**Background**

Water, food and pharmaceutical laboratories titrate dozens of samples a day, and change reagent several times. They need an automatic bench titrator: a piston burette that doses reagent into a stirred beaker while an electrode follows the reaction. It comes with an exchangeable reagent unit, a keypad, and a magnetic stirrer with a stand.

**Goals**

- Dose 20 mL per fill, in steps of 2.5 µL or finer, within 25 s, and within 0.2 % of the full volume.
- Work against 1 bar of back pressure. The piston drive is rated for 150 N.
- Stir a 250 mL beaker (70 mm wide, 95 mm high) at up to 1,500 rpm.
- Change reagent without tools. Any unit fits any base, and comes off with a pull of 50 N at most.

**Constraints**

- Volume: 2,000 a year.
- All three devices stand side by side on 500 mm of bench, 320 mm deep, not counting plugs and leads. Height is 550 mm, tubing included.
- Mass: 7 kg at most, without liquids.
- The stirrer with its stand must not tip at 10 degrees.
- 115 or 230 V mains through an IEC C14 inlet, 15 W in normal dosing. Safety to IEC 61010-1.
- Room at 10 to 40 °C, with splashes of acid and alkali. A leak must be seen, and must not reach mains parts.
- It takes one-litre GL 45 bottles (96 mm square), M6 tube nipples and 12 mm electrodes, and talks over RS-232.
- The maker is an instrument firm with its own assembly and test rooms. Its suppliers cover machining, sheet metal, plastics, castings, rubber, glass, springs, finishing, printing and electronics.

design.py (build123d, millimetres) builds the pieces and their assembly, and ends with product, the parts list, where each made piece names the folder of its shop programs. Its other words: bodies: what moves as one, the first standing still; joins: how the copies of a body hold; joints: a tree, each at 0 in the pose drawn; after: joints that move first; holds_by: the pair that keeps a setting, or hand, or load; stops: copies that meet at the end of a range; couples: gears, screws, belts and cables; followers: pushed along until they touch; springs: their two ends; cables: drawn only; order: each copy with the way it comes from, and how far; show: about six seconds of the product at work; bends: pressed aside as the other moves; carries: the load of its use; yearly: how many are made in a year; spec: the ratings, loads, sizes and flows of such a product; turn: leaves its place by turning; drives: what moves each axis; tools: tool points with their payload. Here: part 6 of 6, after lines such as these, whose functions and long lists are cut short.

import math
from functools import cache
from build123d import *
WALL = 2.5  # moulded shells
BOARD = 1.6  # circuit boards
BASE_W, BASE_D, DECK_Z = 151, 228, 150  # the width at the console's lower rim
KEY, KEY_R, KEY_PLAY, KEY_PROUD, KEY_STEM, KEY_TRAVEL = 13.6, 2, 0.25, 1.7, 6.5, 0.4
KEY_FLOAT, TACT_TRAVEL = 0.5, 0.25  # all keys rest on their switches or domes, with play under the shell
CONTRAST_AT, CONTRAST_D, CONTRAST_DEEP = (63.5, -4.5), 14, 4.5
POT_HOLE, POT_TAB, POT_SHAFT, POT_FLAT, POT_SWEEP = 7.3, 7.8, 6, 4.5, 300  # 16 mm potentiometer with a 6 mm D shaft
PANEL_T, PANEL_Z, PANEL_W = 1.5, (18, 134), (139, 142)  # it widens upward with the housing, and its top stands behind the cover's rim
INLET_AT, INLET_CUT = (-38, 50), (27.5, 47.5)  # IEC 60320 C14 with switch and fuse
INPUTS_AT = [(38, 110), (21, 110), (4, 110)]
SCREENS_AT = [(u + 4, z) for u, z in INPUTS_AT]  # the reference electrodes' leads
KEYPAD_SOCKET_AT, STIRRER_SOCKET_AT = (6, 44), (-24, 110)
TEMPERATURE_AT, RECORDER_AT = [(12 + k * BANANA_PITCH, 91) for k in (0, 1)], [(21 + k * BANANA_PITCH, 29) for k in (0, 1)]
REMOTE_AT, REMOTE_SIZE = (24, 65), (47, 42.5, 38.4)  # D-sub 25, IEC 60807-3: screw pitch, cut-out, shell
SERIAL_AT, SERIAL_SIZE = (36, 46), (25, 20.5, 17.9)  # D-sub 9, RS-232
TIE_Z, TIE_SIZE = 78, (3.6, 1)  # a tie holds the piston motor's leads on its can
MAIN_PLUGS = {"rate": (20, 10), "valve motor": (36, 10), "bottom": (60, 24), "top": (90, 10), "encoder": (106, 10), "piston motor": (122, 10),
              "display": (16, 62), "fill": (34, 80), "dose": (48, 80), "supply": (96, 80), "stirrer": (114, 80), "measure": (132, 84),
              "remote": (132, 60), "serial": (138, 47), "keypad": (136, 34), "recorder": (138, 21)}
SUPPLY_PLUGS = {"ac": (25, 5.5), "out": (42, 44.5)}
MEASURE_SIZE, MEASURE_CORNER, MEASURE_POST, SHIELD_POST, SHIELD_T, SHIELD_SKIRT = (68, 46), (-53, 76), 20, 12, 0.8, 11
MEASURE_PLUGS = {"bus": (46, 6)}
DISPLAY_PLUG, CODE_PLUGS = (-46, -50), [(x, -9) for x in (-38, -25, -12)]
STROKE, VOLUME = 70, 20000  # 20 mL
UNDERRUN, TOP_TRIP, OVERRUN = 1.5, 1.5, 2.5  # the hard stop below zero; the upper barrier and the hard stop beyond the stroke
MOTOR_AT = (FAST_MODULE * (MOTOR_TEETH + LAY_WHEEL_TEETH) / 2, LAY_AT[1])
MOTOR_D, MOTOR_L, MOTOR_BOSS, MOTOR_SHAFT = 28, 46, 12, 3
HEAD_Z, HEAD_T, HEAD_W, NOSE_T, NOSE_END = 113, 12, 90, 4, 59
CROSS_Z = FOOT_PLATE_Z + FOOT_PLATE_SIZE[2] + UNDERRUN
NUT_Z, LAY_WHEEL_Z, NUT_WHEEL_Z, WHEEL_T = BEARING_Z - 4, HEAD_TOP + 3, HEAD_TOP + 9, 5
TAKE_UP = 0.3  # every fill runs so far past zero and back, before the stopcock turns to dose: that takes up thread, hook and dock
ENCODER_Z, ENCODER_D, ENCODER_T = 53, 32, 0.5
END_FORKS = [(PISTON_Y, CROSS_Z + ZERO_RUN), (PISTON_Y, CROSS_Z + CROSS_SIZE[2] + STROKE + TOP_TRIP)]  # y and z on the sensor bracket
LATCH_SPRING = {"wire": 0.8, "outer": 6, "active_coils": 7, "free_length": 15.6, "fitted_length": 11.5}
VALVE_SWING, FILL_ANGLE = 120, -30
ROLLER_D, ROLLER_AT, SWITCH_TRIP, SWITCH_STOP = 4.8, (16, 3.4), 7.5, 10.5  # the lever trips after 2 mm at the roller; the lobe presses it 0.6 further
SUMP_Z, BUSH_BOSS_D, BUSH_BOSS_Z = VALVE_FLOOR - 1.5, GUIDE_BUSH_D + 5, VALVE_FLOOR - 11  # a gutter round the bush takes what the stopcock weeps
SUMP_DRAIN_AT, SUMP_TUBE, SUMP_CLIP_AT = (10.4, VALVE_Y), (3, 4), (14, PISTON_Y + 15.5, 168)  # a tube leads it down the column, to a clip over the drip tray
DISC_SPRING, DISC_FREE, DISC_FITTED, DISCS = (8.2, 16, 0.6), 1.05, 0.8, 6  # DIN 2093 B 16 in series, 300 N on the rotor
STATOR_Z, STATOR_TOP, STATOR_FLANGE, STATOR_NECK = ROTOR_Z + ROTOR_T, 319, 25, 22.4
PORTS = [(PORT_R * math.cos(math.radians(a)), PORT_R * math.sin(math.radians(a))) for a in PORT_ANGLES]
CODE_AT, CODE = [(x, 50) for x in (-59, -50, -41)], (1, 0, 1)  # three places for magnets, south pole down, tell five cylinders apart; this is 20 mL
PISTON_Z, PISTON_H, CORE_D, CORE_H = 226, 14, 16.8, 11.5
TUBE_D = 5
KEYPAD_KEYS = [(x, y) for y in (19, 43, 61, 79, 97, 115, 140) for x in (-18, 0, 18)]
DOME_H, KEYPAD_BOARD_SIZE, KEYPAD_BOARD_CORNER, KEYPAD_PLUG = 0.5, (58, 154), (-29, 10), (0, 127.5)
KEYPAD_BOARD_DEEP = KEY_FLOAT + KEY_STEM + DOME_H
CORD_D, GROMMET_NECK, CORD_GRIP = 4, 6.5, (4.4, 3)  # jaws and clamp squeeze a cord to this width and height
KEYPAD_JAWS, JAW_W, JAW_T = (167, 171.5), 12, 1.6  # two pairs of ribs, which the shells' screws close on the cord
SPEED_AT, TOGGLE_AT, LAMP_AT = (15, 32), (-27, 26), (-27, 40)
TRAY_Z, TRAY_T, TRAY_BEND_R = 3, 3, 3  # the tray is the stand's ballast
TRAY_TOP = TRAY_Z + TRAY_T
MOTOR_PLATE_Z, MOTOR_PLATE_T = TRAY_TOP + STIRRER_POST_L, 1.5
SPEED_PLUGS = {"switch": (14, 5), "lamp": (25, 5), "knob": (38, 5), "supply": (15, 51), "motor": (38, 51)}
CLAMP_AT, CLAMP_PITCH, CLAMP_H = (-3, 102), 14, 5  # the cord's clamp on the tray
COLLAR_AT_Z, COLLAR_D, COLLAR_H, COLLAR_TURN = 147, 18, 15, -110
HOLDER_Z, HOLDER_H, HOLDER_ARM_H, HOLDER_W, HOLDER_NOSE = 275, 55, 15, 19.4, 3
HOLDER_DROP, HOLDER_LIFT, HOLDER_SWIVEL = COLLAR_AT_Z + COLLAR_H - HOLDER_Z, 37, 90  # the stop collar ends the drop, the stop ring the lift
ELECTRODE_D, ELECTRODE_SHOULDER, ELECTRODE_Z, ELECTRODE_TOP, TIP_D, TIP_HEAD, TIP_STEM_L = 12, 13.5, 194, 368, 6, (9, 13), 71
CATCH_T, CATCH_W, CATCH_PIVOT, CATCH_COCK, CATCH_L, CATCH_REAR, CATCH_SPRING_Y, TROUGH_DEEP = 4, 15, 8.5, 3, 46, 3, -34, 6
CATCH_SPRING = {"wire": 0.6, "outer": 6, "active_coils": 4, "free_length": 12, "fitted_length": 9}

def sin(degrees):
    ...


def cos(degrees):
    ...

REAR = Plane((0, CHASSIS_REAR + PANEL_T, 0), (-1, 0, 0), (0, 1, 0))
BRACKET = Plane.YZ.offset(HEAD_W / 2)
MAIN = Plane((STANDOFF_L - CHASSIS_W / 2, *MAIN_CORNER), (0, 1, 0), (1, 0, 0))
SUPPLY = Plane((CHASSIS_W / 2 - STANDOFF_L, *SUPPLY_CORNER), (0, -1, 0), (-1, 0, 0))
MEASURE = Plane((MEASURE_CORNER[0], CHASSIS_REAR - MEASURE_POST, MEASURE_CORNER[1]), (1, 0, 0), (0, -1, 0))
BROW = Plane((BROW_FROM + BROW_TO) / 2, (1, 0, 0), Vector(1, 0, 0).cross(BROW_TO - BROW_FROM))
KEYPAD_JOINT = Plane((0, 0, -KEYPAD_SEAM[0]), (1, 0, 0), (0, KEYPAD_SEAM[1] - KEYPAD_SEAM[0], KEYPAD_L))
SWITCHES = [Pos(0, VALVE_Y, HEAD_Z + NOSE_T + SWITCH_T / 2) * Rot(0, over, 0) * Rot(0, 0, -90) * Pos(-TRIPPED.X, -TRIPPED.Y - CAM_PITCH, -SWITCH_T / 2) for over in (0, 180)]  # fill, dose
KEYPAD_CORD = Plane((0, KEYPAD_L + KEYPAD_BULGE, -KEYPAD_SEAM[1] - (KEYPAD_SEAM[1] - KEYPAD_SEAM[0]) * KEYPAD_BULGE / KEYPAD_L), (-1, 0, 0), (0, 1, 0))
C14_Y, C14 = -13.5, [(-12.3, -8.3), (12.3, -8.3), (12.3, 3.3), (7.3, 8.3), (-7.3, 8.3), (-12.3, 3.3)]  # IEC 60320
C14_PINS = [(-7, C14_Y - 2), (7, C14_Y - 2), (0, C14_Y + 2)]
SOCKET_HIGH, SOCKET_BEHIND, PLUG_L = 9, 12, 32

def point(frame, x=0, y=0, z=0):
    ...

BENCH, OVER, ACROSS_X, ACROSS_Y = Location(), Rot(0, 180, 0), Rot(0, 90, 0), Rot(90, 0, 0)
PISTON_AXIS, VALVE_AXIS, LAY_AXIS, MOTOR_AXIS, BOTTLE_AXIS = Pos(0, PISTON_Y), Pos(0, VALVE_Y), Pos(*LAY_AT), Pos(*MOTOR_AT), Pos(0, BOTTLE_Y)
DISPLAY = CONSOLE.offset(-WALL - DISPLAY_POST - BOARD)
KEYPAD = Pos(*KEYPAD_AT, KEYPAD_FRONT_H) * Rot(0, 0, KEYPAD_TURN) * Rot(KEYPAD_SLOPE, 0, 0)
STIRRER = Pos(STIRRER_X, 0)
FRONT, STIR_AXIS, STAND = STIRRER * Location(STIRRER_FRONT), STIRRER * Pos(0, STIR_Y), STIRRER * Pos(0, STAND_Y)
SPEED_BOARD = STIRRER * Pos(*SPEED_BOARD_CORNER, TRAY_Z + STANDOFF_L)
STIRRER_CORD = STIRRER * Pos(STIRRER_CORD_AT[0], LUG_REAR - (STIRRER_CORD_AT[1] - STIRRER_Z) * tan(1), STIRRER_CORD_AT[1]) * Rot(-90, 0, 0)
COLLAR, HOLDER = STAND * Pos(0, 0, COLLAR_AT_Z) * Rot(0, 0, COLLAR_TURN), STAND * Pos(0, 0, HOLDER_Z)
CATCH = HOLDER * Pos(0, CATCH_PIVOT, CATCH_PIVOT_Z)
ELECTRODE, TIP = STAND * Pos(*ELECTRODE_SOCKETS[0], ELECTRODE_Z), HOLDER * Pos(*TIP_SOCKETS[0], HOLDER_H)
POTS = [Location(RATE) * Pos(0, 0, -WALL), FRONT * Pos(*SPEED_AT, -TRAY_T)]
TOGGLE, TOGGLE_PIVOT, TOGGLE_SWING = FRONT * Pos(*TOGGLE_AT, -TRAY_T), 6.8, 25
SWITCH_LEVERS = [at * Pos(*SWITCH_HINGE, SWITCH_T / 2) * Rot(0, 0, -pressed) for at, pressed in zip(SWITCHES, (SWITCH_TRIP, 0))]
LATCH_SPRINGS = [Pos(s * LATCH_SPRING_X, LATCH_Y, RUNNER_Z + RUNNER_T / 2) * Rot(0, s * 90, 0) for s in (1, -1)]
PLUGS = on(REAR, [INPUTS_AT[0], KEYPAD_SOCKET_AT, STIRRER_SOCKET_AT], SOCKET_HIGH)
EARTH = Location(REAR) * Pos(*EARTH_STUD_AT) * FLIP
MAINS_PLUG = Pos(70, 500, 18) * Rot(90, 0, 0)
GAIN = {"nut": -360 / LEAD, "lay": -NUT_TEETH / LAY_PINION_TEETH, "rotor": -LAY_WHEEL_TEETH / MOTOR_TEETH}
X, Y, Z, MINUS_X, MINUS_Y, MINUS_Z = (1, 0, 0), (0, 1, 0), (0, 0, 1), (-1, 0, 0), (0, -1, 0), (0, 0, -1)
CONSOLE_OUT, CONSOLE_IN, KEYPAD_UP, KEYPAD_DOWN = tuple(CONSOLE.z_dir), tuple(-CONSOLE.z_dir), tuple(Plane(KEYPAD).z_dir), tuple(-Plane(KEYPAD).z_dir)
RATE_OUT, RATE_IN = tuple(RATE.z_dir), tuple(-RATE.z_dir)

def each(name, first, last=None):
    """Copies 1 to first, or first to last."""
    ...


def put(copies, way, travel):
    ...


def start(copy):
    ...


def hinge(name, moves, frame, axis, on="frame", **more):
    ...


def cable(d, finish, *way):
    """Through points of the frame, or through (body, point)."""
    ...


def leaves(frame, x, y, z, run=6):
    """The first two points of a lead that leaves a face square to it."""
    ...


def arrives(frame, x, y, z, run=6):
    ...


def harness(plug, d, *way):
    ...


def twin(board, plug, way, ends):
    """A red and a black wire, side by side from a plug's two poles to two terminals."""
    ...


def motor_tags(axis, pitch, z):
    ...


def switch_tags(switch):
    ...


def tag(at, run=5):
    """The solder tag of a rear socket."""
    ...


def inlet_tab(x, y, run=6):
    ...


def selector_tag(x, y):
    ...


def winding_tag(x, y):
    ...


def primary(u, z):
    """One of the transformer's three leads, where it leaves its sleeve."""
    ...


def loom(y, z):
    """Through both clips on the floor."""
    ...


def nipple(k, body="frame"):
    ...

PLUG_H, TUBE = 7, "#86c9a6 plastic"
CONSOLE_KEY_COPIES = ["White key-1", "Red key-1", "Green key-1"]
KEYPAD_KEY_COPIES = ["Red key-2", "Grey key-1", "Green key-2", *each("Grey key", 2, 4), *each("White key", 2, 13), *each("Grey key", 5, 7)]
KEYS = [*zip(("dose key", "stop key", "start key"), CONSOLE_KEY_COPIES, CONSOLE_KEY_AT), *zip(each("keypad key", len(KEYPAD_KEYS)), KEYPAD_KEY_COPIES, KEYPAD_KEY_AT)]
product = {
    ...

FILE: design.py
    "joints": [
        {"name": "piston", "type": "slide", "on": "frame", "moves": "piston", "at": point(PISTON_AXIS, z=CROSS_Z), "axis": Z, "range": [-UNDERRUN, STROKE + OVERRUN]},
        hinge("nut", "nut", PISTON_AXIS * Pos(0, 0, HEAD_Z), Z), hinge("lay", "lay shaft", LAY_AXIS * Pos(0, 0, LAY_WHEEL_Z), Z), hinge("rotor", "rotor", MOTOR_AXIS * Pos(0, 0, HEAD_Z), Z),
        hinge("stopcock", "stopcock", VALVE_AXIS * Pos(0, 0, HEAD_Z), Z, range=[-VALVE_SWING, 0]),
        *[hinge(f"{name} switch", f"{name} lever", at, tuple(Plane(at).z_dir), range=[pressed - SWITCH_STOP, pressed]) for name, at, pressed in zip(("fill", "dose"), SWITCH_LEVERS, (SWITCH_TRIP, 0))],
        hinge("stirrer", "stirrer rotor", STIR_AXIS * Pos(0, 0, MOTOR_PLATE_Z), Z),
        {"name": "holder", "type": "turn-slide", "on": "frame", "moves": "holder", "at": point(HOLDER), "axis": Z, "range": {"slide": [HOLDER_DROP, HOLDER_LIFT], "turn": [-HOLDER_SWIVEL, HOLDER_SWIVEL]},
         "after": {"catch": CATCH_COCK}, "holds_by": ["Catch-1", "Stand rod-1"]},  # it swivels as far as tube and lead allow
        hinge("catch", "catch", CATCH, X, on="holder", range=[0, CATCH_COCK]),
        hinge("rate", "rate knob", POTS[0], RATE_OUT, range=[-POT_SWEEP / 2, POT_SWEEP / 2], holds_by=["Potentiometer shaft-1", "Potentiometer-1"]),
        hinge("speed", "speed knob", POTS[1], MINUS_Y, range=[-POT_SWEEP / 2, POT_SWEEP / 2], holds_by=["Potentiometer shaft-2", "Potentiometer-2"]),
        hinge("stirrer switch", "toggle", TOGGLE * Pos(0, 0, TOGGLE_PIVOT), X, range=[0, TOGGLE_SWING], holds_by=["Toggle lever-1", "Toggle switch-1"]),
        hinge("contrast", "contrast wheel", Location(DISPLAY) * Pos(*CONTRAST_AT, BOARD), CONSOLE_OUT, range=[-130, 130], holds_by=["Contrast wheel-1", "Contrast trimmer-1"]),
        *[{"name": name, "type": "slide", "on": "frame", "moves": name, "at": point(at), "axis": tuple(Plane(at).z_dir), "range": [-TACT_TRAVEL if key in CONSOLE_KEY_COPIES else -KEY_TRAVEL, 0]}
          for name, key, at in KEYS],
    ],
    "stops": [
        {"joint": "piston", "at": -UNDERRUN, "between": ["Crosspiece-1", "Foot plate-1"]}, {"joint": "piston", "at": STROKE + OVERRUN, "between": ["Sintered bush-1", "Clip 6-1"]},
        {"joint": "holder.slide", "at": HOLDER_DROP, "between": ["Electrode holder-1", "Stop collar-1"]},
        {"joint": "holder.slide", "at": HOLDER_LIFT, "between": ["Electrode holder-1", "Stop ring-1"]},
    ],
    "couples": [
        {"follows": "nut", "drive": "piston", "ratio": GAIN["nut"], "between": ["Spindle nut-1", "Spindle-1"]},
        {"follows": "lay", "drive": "nut", "ratio": GAIN["lay"], "between": ["Lay pinion-1", "Nut wheel-1"]},
        {"follows": "rotor", "drive": "lay", "ratio": GAIN["rotor"], "between": ["Motor pinion-1", "Lay wheel-1"]},
    ],
    "followers": [{"joint": f"{name} switch", "between": [f"Microswitch lever-{k}", "Valve coupling-1"], "toward": 1} for k, name in ((1, "fill"), (2, "dose"))],
    "bends": [[dome, key] for dome, key in zip(each("Snap dome", len(KEYPAD_KEYS)), KEYPAD_KEY_COPIES)],
    "springs": [{"copy": "Catch spring-1", "from": ["holder", point(HOLDER, 0, CATCH_SPRING_Y, HOLDER_H - TROUGH_DEEP)],
                 "to": ["catch", point(HOLDER, 0, CATCH_SPRING_Y, HOLDER_H - TROUGH_DEEP + CATCH_SPRING["fitted_length"])]},
                *[{"copy": copy, "from": ["frame", point(at)], "to": ["frame", point(at, z=LATCH_SPRING["fitted_length"])]} for copy, at in zip(each("Latch spring", 2), LATCH_SPRINGS)]],
    "drives": [  # piston: 15 mN m through 14.3 : 1 on the greased M10 x 1 gives 155 to 195 N, and its bridge's limit of 1.25 A 260 to 330 N; the stopcock's peak is that at 0.85 A
        {"joint": "piston", "by": ["Piston motor-1", "Piston motor shaft-1"], "rated": 150, "peak": 250, "speed": 3.5},
        {"joint": "stopcock", "by": ["Valve motor-1", "Valve motor shaft-1"], "rated": 0.6, "peak": 0.7, "speed": 240},
        {"joint": "stirrer", "by": ["Stirrer motor-1", "Stirrer motor shaft-1"], "rated": 0.0015, "peak": 0.004, "speed": 11400},
    ],
    "tools": [{"on": "Piston-1", "at": point(PISTON_AXIS, z=PISTON_Z + PISTON_H), "payload_kg": 6}],
    "carries": [{"on": ["Bottle-1"], "newtons": 12}, {"on": ["Beaker-1"], "newtons": 2.5}],  # reagent and sample

    # Mains, 115 or 230 V, 0.2 A: cord, inlet with fuse and switch, voltage selector, transformer; all their wires lie in the guard. The earth lead has its own stud on the rear panel.
    # 15 V AC, 1.5 A: transformer to supply board, whose 0 V is earthed by a screw to the chassis; it sends a steady 12 V down the "supply" cable to the processor board. There:
    #   12 V, 1.3 A: two bridges, one for the piston motor (0.75 A, "piston motor"), one for the stopcock motor (0.7 A, "valve motor"); they never run together;
    #     the controller reads the piston motor's current, and stops a dose at 0.75 A, about 6 bar, with a message of a blocked tip;
    #   9 V, 0.2 A, linear regulator: "stirrer" cable, socket and cord to the toggle switch and the speed board, whose transistor pulses the stirrer motor;
    #   5 V, 0.3 A, step-down: controller, display, keypad and sensors;
    #   5 V, 0.05 A, isolated converter: the measuring board ("measure"), whose own bus passes optocouplers, so that an earthed sample draws no current through the electrode.
    # Controller inputs: light barriers ("bottom", "top", "encoder"), microswitches ("fill", "dose"), rate knob ("rate").
    # Its I2C bus serves the display board ("display") with the three code sensors and the stop key, which blocks both bridges;
    #   the keypad has a buffered branch with its own fuse ("keypad"). The display's lead has a loop of 200 mm, so that the cover can be lifted and unplugged.
    # The data chip has no lead: it is the exchange unit's record, and this base reads only the code magnets.
    # The first three are the liquid's tubes, 2 mm in the bore, and the fourth drains the stopcock's sump; grey cables and cords carry several cores and are drawn as one
    "cables": [
        cable(TUBE_D, TUBE, *nipple(2), (9, 32, 365), (15, 33, 407), (35, 32, 452), (62, 33, 479), (99, 35, 490), (139, 41, 480), (174, 51, 445), ("holder", (193, 61, 399)), *nipple(5, "holder")[::-1]),
        cable(TUBE_D, TUBE, *nipple(1), (-11, 34, 357), (-18, 43, 388), (-20, 62, 423), (-17, 86, 452), (-7, 124, 469), (6, 163, 460), *nipple(4)[::-1]),
        cable(TUBE_D, TUBE, *nipple(0), (2, 41, 364), (4, 47, 382), (4, 62, 392), (2, 79, 380), *nipple(3)[::-1]),
        cable(SUMP_TUBE[1], "white plastic", *[(*SUMP_DRAIN_AT, z) for z in (BUSH_BOSS_Z + 6, BUSH_BOSS_Z - 6, 205, 190)], (10.5, 36, 178), (11, 44, 171), (12.5, 58, 169.5), (14, 78, 169), *[(SUMP_CLIP_AT[0], SUMP_CLIP_AT[1] + y, SUMP_CLIP_AT[2]) for y in (-3, 5)]),
        cable(3, "#6f6c62 plastic", *[("holder", p) for p in leaves(ELECTRODE, 0, 0, ELECTRODE_TOP - ELECTRODE_Z, 3)], ("holder", (234, 31, 383)), ("holder", (259, 33, 371)), (288, 36, 304), (317, 41, 214), (326, 62, 138),
              (290, 110, 100), (240, 190, 40), (170, 260, 1.5), (70, 320, 1.5), (-20, 325, 50), (-38, 292, 104), *arrives(PLUGS[0], 0, 0, PLUG_L)),
        cable(CORD_D, "#bdb9a8 plastic", *[point(KEYPAD, x, KEYPAD_PLUG[1] + y, -KEYPAD_BOARD_DEEP - BOARD - z) for x, y, z in ((0, 4.5, 3.5), (0, 12, 3.8), (7, 20, 7), (1, 30, 5))],  # slack, then the jaws
              *[point(KEYPAD * Location(KEYPAD_JOINT), 0, y) for y in (KEYPAD_JAWS[0] - 3, KEYPAD_JAWS[0], KEYPAD_JAWS[1])], *leaves(KEYPAD * Location(KEYPAD_CORD), 0, 0, -4, 16), (-143, 225, 4), (-135, 270, 2), (-121, 310, 2), (-148, 367, 2), (-209, 400, 2), (-267, 386, 2), (-294, 341, 2), (-277, 280, 2), (-220, 268, 3),
              (-140, 318, 7), (-70, 345, 6), (-18, 320, 26), *arrives(PLUGS[1], 0, 0, PLUG_L, 10)),
        cable(CORD_D, "#55554f plastic", *[point(STIRRER, CLAMP_AT[0], CLAMP_AT[1] + y, TRAY_TOP + 2) for y in (-7, -4, 4)], point(STIRRER, -8, 116, 9), point(STIRRER, -9, 128, 11), *leaves(STIRRER_CORD, 0, 0, -6, 18), (200, 190, 2), (198, 250, 2), (160, 330, 2), (80, 345, 20), (30, 305, 95), *arrives(PLUGS[2], 0, 0, PLUG_L, 10)),
        cable(6.5, "#bdb9a8 plastic", *leaves(REAR, INLET_AT[0], INLET_AT[1] + C14_Y, 50, 10), (34, 335, 12), (5, 385, 3.3), (-50, 440, 3.3), (-55, 500, 3.3), (-5, 510, 3.3), (20, 440, 3.3), (45, 395, 8), *arrives(MAINS_PLUG, 0, 0, 62, 10)),
        cable(2, "brown plastic", *inlet_tab(*C14_PINS[0], 2), (47, 187, 40), (46, 187, 55), *inlet_tab(-4, 10.5, 2)[::-1]),
        cable(2, "blue plastic", *inlet_tab(*C14_PINS[1], 2), (33, 187, 39), (35, 187, 55), *inlet_tab(4, 10.5, 2)[::-1]),
        cable(2, "#9db52a plastic", *inlet_tab(*C14_PINS[2], 1.5), (34, 190, 42), (28, 192, 42), (24, 193, 42), (18, 196, 42), (15, 206, 39), (14, 217, 39), *arrives(EARTH * Pos(0, 17, PANEL_T + 2.15) * Rot(-90, 0, 0), 0, 0, 0, 2)),
        cable(2, "brown plastic", *inlet_tab(-4, 17.5, 2), (41, 188, 74), (39, 193, 86), *selector_tag(0, -3)[::-1]),
        cable(2, "blue plastic", *inlet_tab(4, 17.5, 2), (31, 187, 64), (30, 190, 55), *primary(1.3, 0.8)),
        cable(2, "black plastic", *selector_tag(6, -3), (32, 197, 84), (28, 190, 73), (25, 193, 56), *primary(-1.3, 0.8)),
        cable(2, "brown plastic", *selector_tag(-6, -3), (43, 197, 84), (34, 194, 77), (29, 196, 67), (28, 196, 52), *primary(0, -1.4)),
        *twin(SUPPLY, SUPPLY_PLUGS["ac"], [(42, 170, 76), (28, 150, 74)], [winding_tag(x, -17) for x in (10, 0)]),
        harness("supply", 3.5, (-42, 142, 106), (-28, 154, 108), (0, 157, 110), *arrives(SUPPLY, *SUPPLY_PLUGS["out"], BOARD + PLUG_H, 12)),
        harness("rate", 3, (-40, 48, 35), (-25, 22, 27), (10, 14, 23), (34, 13, 19), point(POTS[0], 0, -16, -4.5)),
        *twin(MAIN, MAIN_PLUGS["valve motor"], [(-40, 66, 35), (-16, 44, 29)], motor_tags(VALVE_AXIS, 9.2, HEAD_Z - 75)),
        *twin(MAIN, MAIN_PLUGS["piston motor"], [(-42, 148, 50), (-34, 128, 82), (-8, 118, 97)],
              [[*[point(MOTOR_AXIS, -MOTOR_D / 2 - 0.7, s * 0.7, TIE_Z + z) for z in (9, 5, -1, -5)], *[point(MOTOR_AXIS, x, s * y, HEAD_Z - MOTOR_L - 3.5) for x, y in ((-12, 6), (-1.2, 9.3))]] for s in (-1, 1)]),
        harness("bottom", 3, (-38, 102, 42), (-28, 110, 26), *loom(-1.6, -0.9), (54, 107, 22), (56, 94, 25), *arrives(BRACKET, *END_FORKS[0], 0, 3)),
        harness("top", 3, (-40, 120, 34), (-28, 113, 27), *loom(0, 1.8), (55, 111, 32), (58, 105, 70), (56, 90, 101), *arrives(BRACKET, *END_FORKS[1], 0, 3)),
        harness("encoder", 3, (-42, 134, 32), (-30, 118, 23), *loom(1.6, -0.9), (57, 116, 28), (58, 117, 45), *arrives(BRACKET, MOTOR_AT[1], ENCODER_Z, 0, 3)),
        *twin(MAIN, MAIN_PLUGS["fill"], [(-46, 59, 111), (-45, 49, 118)], switch_tags(SWITCHES[0])),
        *twin(MAIN, MAIN_PLUGS["dose"], [(-40, 70, 102), (0, 60, 103), (36, 55, 104), (45, 47, 114)], switch_tags(SWITCHES[1])),
        *[cable(2, "grey plastic", *leaves(BENCH, x, y - 8, DECK_Z - WALL - 5, -3), *arrives(DISPLAY, *plug, -PLUG_H, -5)) for (x, y), plug in zip(CODE_AT, CODE_PLUGS)],
        harness("display", 4, (-41, 46, 78), (-38, 34, 56), (-30, 16, 42), (-10, 11, 38), (10, 11, 40), (20, 11, 52), (8, 11, 64), (-16, 13, 68), (-36, 22, 78), *arrives(DISPLAY, *DISPLAY_PLUG, -PLUG_H, -8)),
        harness("stirrer", 3, (-40, 158, 112), (8, 174, 114), *tag(STIRRER_SOCKET_AT, 14)),
        harness("measure", 3, (-42, 168, 100), (-22, 178, 74), (-12, 188, 69), *arrives(MEASURE * Pos(*MEASURE_PLUGS["bus"], BOARD + 4) * ACROSS_Y, 0, 0, 3, 4)),
        harness("remote", 3, (-42, 171, 82), (-30, 186, 66), *arrives(REAR, *REMOTE_AT, -PANEL_T - 11, -8)),
        harness("serial", 3, (-44, 179, 68), *arrives(REAR, *SERIAL_AT, -PANEL_T - 11, -10)),
        harness("keypad", 3, (-42, 176, 57), (-22, 190, 48), *tag(KEYPAD_SOCKET_AT)),
        *[harness("recorder", 1.5, (-44, 180, 42), *tag(at, 8)) for at in RECORDER_AT],
        *[cable(1.2, "white plastic", point(REAR, *at, -SOCKET_BEHIND - 4), point(REAR, *at, -PANEL_T - MEASURE_POST)) for at in INPUTS_AT + TEMPERATURE_AT],
        *[cable(1.2, "black plastic", point(REAR, *at, -SOCKET_BEHIND), point(REAR, *at, -PANEL_T - MEASURE_POST)) for at in SCREENS_AT],
        *twin(SPEED_BOARD, SPEED_PLUGS["switch"], [point(STIRRER, -20, 25, 27)], [arrives(TOGGLE, 0, y, -13.9, -3) for y in (-4.7, 0)]),
        *twin(SPEED_BOARD, SPEED_PLUGS["lamp"], [point(STIRRER, -12, 24, 38)], [arrives(FRONT, LAMP_AT[0] + x, LAMP_AT[1], -TRAY_T - 5, -5) for x in (-1.2, 1.2)]),
        *twin(SPEED_BOARD, SPEED_PLUGS["motor"], [point(STIRRER, 7, 64, 30)], motor_tags(STIR_AXIS, 8.1, MOTOR_PLATE_Z - 16.3)),
        *twin(SPEED_BOARD, SPEED_PLUGS["supply"], [point(STIRRER, -9, 83, 26), point(STIRRER, -5, 87, 16)], [arrives(STIRRER * Pos(CLAMP_AT[0] + x, CLAMP_AT[1] - 7, TRAY_TOP + 2) * ACROSS_Y, 0, 0, 0, 3) for x in (-0.7, 0.7)]),
        cable(3, "grey plastic", *leaves(SPEED_BOARD, *SPEED_PLUGS["knob"], BOARD + PLUG_H, 3), point(STIRRER, 13, 19, 25), point(POTS[1], 0, -15, -4.5)),
    ],
    "order": [
        {"group": "lay shaft", "steps": [start("Lay pinion-1"), put("Lay wheel-1", MINUS_Z, 10)]},
        {"group": "piston motor", "steps": [{"put": ["Piston motor-1", "Piston motor shaft-1"]}, put("Cable tie-1", MINUS_Z, 35), put("Motor pinion-1", Z, 15), put("Encoder hub-1", MINUS_Z, 12), put("Encoder disc-1", MINUS_Z, 6)]},
        {"group": "drive", "steps": [
            start("Drive head-1"), put(["Bearing outer ring-1", "Bearing inner ring-1"], MINUS_Z, 15), put("Outer shim-1", MINUS_Z, 10), put("Inner shim-1", MINUS_Z, 10), put(["Bearing outer ring-2", "Bearing inner ring-2"], MINUS_Z, 10),
            put("Spindle nut-1", Z, 25), put("Lock ring-1", MINUS_Z, 10), put("Bearing retainer-1", MINUS_Z, 10), put(each("Retainer screw", 4), MINUS_Z, 12),
            put("Lay pin-1", Z, 15), put("@piston motor", MINUS_Z, 25), put(each("Motor screw", 2), Z, 30), put("@lay shaft", Z, 20), put("Lay clip-1", Y, 25),
            put("Spindle-1", MINUS_Z, 50), put("Crosspiece-1", MINUS_Z, 15), put("Crosspiece pin-1", MINUS_Y, 20), put(each("Sintered bush", 2), Z, 14),
            put(each("Guide rod", 2), MINUS_Z, 100), put(each("Upper guide screw", 2), Z, 30), put(each("Clip 6", 2), MINUS_Y, 30), put("Foot plate-1", MINUS_Z, 10), put(each("Lower guide screw", 2), MINUS_Z, 15),
            put("Nut wheel-1", Z, 25), put("Piston rod-1", Z, 15), put("Rod pin-1", MINUS_Y, 15),
            put(["Valve motor-1", "Valve motor shaft-1"], MINUS_Z, 20), put(each("Gearbox screw", 4), Z, 15), put("Valve coupling-1", Z, 15), put("Coupling screw-1", X, 10),
            put(["Microswitch-1", "Microswitch lever-1"], Z, 45), put(["Microswitch-2", "Microswitch lever-2"], Z, 45), put(each("Nut strip", 2), MINUS_Z, 10), put(each("Switch screw", 4), Z, 20)]},
        {"group": "sensors", "steps": [start("Sensor bracket-1"), put(each("Clinch nut M3", 9, 14), X, 5), put(each("Light barrier", 3), MINUS_X, 10), put(each("Barrier screw", 6), MINUS_X, 15)]},
        {"group": "rear panel", "steps": [
            start("Rear panel-1"), put("Earth stud-1", Y, 15), put("Earth terminal-1", MINUS_Y, 15), put("Toothed washer-1", MINUS_Y, 15), put("Earth nut-1", MINUS_Y, 15), put("Mains inlet-1", Y, 35), put("Voltage selector-1", Y, 20),
            put(each("Electrode socket", 3) + each("Banana socket", 4) + ["Keypad socket-1", "Stirrer socket-1", "Earth socket-1"], Y, 20),
            put(each("Panel nut M12", 3) + each("Panel nut M6", 5) + ["Panel nut M16-1", "Panel nut M9-1"], MINUS_Y, 20),
            put(["Remote socket-1", "Serial socket-1"], MINUS_Y, 20), put(each("Jack post", 4), Y, 10), put(each("Measuring post", 4), MINUS_Y, 20), put(each("Panel screw", 5, 8), Y, 10),
            put("Measuring board-1", MINUS_Y, 15), put(each("Shield post", 4), MINUS_Y, 10), put("Input shield-1", MINUS_Y, 15), put(each("Shield screw", 4), MINUS_Y, 10), put("Mains guard-1", MINUS_Y, 40), put(each("Guard screw", 2), Y, 12)]},
        {"group": "chassis", "steps": [
            start("Chassis-1"), put(each("Clinch nut M3", 4) + each("Clinch nut M4", 2), Z, 5), put(each("Clinch nut M4", 3, 6), MINUS_Z, 5), put(each("Clinch nut M3", 5, 8), MINUS_Y, 5),
            put(each("Clinch standoff", 6), MINUS_X, 10), put(each("Clinch standoff", 7, 10), X, 10), put("Processor board-1", X, 10), put(each("Board screw", 6), X, 30),
            put("Transformer-1", Z, 110), put(each("Chassis screw", 2), Z, 10), put("Supply board-1", MINUS_X, 10), put(each("Board screw", 7, 10), MINUS_X, 10),
            put(each("Cable clip", 2), Z, 10), put(each("Clip screw", 2), Z, 10), put("@drive", Z, 110), put(each("Chassis screw", 3, 4), MINUS_Z, 10), put("@sensors", X, 30), put(each("Bracket screw", 2), X, 10), put("@rear panel", Y, 45), put(each("Panel screw", 4), Y, 10)]},
        {"group": "display", "steps": [
            start("Display board-1"), *[put([f"Key switch-{k}", f"Key switch plunger-{k}"], CONSOLE_OUT, 10) for k in (1, 2, 3)], put("LCD-1", CONSOLE_OUT, 20), put(each("LCD screw", 4), CONSOLE_IN, 10), put(["Contrast trimmer-1", "Contrast wheel-1"], CONSOLE_OUT, 20),
            put(each("Display post", 4), CONSOLE_OUT, 20), put(each("Display screw", 4), CONSOLE_IN, 10)]},
        {"group": "console", "steps": [
            start("Console cover-1"), put("Display window-1", CONSOLE_OUT, 5), put(CONSOLE_KEY_COPIES, CONSOLE_IN, 15), {"put": ["@display"], "path": [[0, 0, -12], [0, 40, -40]]}, put(each("Console screw", 4), CONSOLE_OUT, 12),
            put("Console film-1", CONSOLE_OUT, 10), put(each("Light pipe", 2), CONSOLE_OUT, 20), put(each("Code sensor", 3), MINUS_Z, 30)]},
        {"group": "valve shaft", "steps": [start("Valve shaft-1"), put("Clip 6-3", MINUS_X, 12)]},
        {"group": "piston", "steps": [start("Piston core-1"), put("Lip ring-1", MINUS_Z, 8), put("Lip ring-2", Z, 8), put("Piston stem-1", MINUS_Z, 15), put("Piston-1", Z, 15), put("Drip collar-1", MINUS_Z, 35)]},
        {"group": "guide", "steps": [start("Guide block-1"), put(each("Guide bolt", 2), Y, 20)]},
        {"group": "stator", "steps": [start("Valve stator-1"), put("Stator pin-1", MINUS_Y, 8)]},
        {"group": "cylinder", "steps": [start("Cylinder foot-1"), put("O-ring-1", Z, 15), put("O-ring-2", Z, 10), put("Glass cylinder-1", Z, 15), put("Cylinder nipple-1", Z, 10), put("@piston", MINUS_Z, 60)]},
        {"group": "exchange unit", "steps": [
            start("Unit body-1"), put(each("Threaded insert", 4) + each("Guide block insert", 2) + each("Code magnet", sum(CODE)) + ["Data chip-1"], MINUS_Z, 25),
            put(each("Runner", 2), MINUS_Z, 10), put(each("Runner screw", 4), MINUS_Z, 10), put(each("Latch spring", 2), MINUS_Z, 10), put("@guide", MINUS_Z, 15), put(each("Guide block screw", 2), MINUS_Z, 25),
            put("Column insert-1", MINUS_Y, 20), put("Sintered bush-3", Z, 45), put("Slip washer-1", Z, 40), put("Valve lever-1", MINUS_Y, 50), put("@valve shaft", MINUS_Z, 155), put("Shaft bearing-1", MINUS_Z, 15),
            put(each("Shaft bearing screw", 2), MINUS_Z, 20), put("Thrust washer-1", Z, 30), *[put(disc, Z, 30) for disc in each("Disc spring", DISCS)], put("Thrust washer-2", Z, 25),
            put("Label holder-1", Z, 25), put("Valve rotor-1", Z, 25), put("@stator", Z, 20), put("Valve ring-1", Z, 15),
            put("Seat sleeve-1", Z, 145), put("@cylinder", Z, 145), put("Wave spring-1", Z, 20), put("Light shield-1", Z, 160), put(each("Tube nipple", 4), Z, 12), put(["Short storage tube-1", "Long storage tube-1"], Z, 150)]},
        {"group": "siphon", "steps": [start("Cap insert-1"), put("Suction tube-1", MINUS_Z, 10)]},
        {"group": "keypad board", "steps": [start("Keypad board-1"), put(each("Snap dome", 21), KEYPAD_UP, 5)]},
        {"group": "keypad", "steps": [
            start("Keypad top-1"), put("Keypad film-1", KEYPAD_UP, 5), put(KEYPAD_KEY_COPIES, KEYPAD_DOWN, 20), put("@keypad board", KEYPAD_DOWN, 15), put("Keypad grommet-1", KEYPAD_DOWN, 10),
            put("Keypad bottom-1", KEYPAD_DOWN, 15), put(each("Keypad screw", 4), KEYPAD_DOWN, 30), put(each("Keypad foot", 4), MINUS_Z, 5)]},
        {"group": "stirrer drive", "steps": [
            start("Motor plate-1"), put(["Stirrer motor-1", "Stirrer motor shaft-1"], MINUS_Z, 15), put(each("Stirrer motor screw", 2), Z, 15), put("Magnet yoke-1", Z, 12), put(each("Stirrer magnet", 2), Z, 5)]},
        {"group": "stirrer tray", "steps": [
            start("Stirrer tray-1"), put(each("Clinch standoff", 11, 14) + each("Clinch nut M3", 15, 16) + ["Stand stud-1"], MINUS_Z, 15), put(each("Stirrer foot", 6), MINUS_Z, 5), put("Stirrer film-1", MINUS_Y, 5),
            put(["Potentiometer-2", "Potentiometer shaft-2"], Y, 20), put("Panel nut M7-2", MINUS_Y, 20), put("Stirrer lamp-1", Y, 10),
            {"put": ["Toggle switch-1", "Toggle lever-1"], "path": [[0, 9.3, 0], [0, 0, -1.3], [0, 15, 0]]}, {"put": ["Panel nut M6-6"], "path": [[0, -8, 0], [0, 0, 1.3], [0, -15, 0]]},
            put("Speed knob-1", MINUS_Y, 15), put("Knob cap-2", MINUS_Y, 5), put("Speed board-1", Z, 10), put(each("Board screw", 11, 14), Z, 10), put("Cord clamp-1", Z, 10), put(each("Clamp screw", 2), Z, 12)]},
        {"group": "holder", "steps": [start("Electrode holder-1"), put("Catch spring-1", Z, 12), put("Catch-1", Z, 15), put("Catch pin-1", X, 25)]},
        {"group": "tip", "steps": [start("Tip stem-1"), put("Tip head-1", Z, 10), put("Tip capillary-1", MINUS_Z, 12), put("Tube nipple-6", Z, 12)]},
        {"group": "electrode", "steps": [{"put": ["Electrode glass-1", "Electrode head-1"]}, put("Electrode sleeve-1", MINUS_Z, 110)]},
        {"group": "beaker", "steps": [start("Beaker-1"), put("Stirring bar-1", Z, 100)]},
        {"group": "stirrer", "steps": [
            start("Stirrer housing-1"), put("Stirrer strip-1", tuple(BROW.z_dir), 5), put(each("Threaded insert", 5, 8), MINUS_Z, 60), put("@stirrer drive", MINUS_Z, 75), put(each("Stirrer post", 4), MINUS_Z, 60),
            put("Stirrer grommet-1", MINUS_Z, 15), put("@stirrer tray", MINUS_Z, 60), put(each("Tray screw", 4), MINUS_Z, 10), put("Stand rod-1", Z, 80),
            put("Stop collar-1", Z, 290), put("Thumb screw-1", (cos(COLLAR_TURN), sin(COLLAR_TURN), 0), 10), put("@holder", Z, 165), put("Stop ring-1", Y, 30),
            put("@tip", Z, 140), {"put": ["@electrode"], "path": [[0, 0, HOLDER_ARM_H + 0.5], [30, 0, 0]]}, put("@beaker", MINUS_Y, 100)]},
        start("Housing-1"), put(["Potentiometer-1", "Potentiometer shaft-1"], RATE_IN, 20), put("Panel nut M7-1", RATE_OUT, 15), put("Rate knob-1", RATE_OUT, 15), put("Knob cap-1", RATE_OUT, 5),
        put("@chassis", Z, 120), put(each("Foot", 4), MINUS_Z, 10), put(each("Foot screw", 4), MINUS_Z, 25), put("Stand arm-1", MINUS_Z, 10), put(each("Arm screw", 2), MINUS_Z, 20),
        put("Arm foot screw-1", Z, 12), put("Arm foot-1", MINUS_Z, 8),
        put("Drain pipe-1", Z, 130), put(each("Deck post", 4), Z, 20), put("@console", Z, 120), put("Coupling seal-1", Z, 12), put("Docking plate-1", Z, 25), put(each("Deck screw", 4), Z, 50), put("Drip tray-1", Z, 20), put("@exchange unit", MINUS_Y, 290),
        put("Bottle-1", Z, 120), put("@siphon", Z, 220), put("Bottle cap-1", Z, 45), put("Cap clip-1", Z, 15), put("Tube nipple-5", Z, 12),
        put("@keypad", Z, 30), put("@stirrer", X, 30), put(["Electrode plug-1", "Keypad plug-1", "Stirrer plug-1", "Mains connector-1"], Y, 20), put("Mains plug-1", Z, 30),
    ],
    "show": [
        {"move": {"catch": CATCH_COCK}, "seconds": 0.2}, {"move": {"holder.slide": HOLDER_DROP}, "seconds": 1.2}, {"move": {"catch": 0}, "seconds": 0.2},
        {"move": {"speed": -60, "stopcock": -VALVE_SWING, "stirrer": 720}, "seconds": 1}, {"move": {"piston": STROKE, "stirrer": 2880}, "seconds": 2, "steady": True},
        {"move": {"stopcock": 0, "stirrer": 3600}, "seconds": 0.7}, {"move": {"piston": -TAKE_UP, "stirrer": 4680}, "seconds": 1.2}, {"move": {"piston": 0, "stirrer": 4860}, "seconds": 0.2},
    ],
    "spec": {
        "grams": 5500,
        "volts": 230, "watts": 15,
        "loads": [{"joint": "piston", "newtons": 150}],
        "flows": [{"of": "water", "bar": 1, "in": point(VALVE_AXIS, *PORTS[a], STATOR_Z + 5), "out": point(VALVE_AXIS, *PORTS[b], STATOR_Z + 5), "open": {"stopcock": opened}, "shut": {"stopcock": shut}, "bore": 1.2}
                  for a, b, opened, shut in ((1, 0, 0, -VALVE_SWING), (0, 2, -VALVE_SWING, 0))],
    },
}
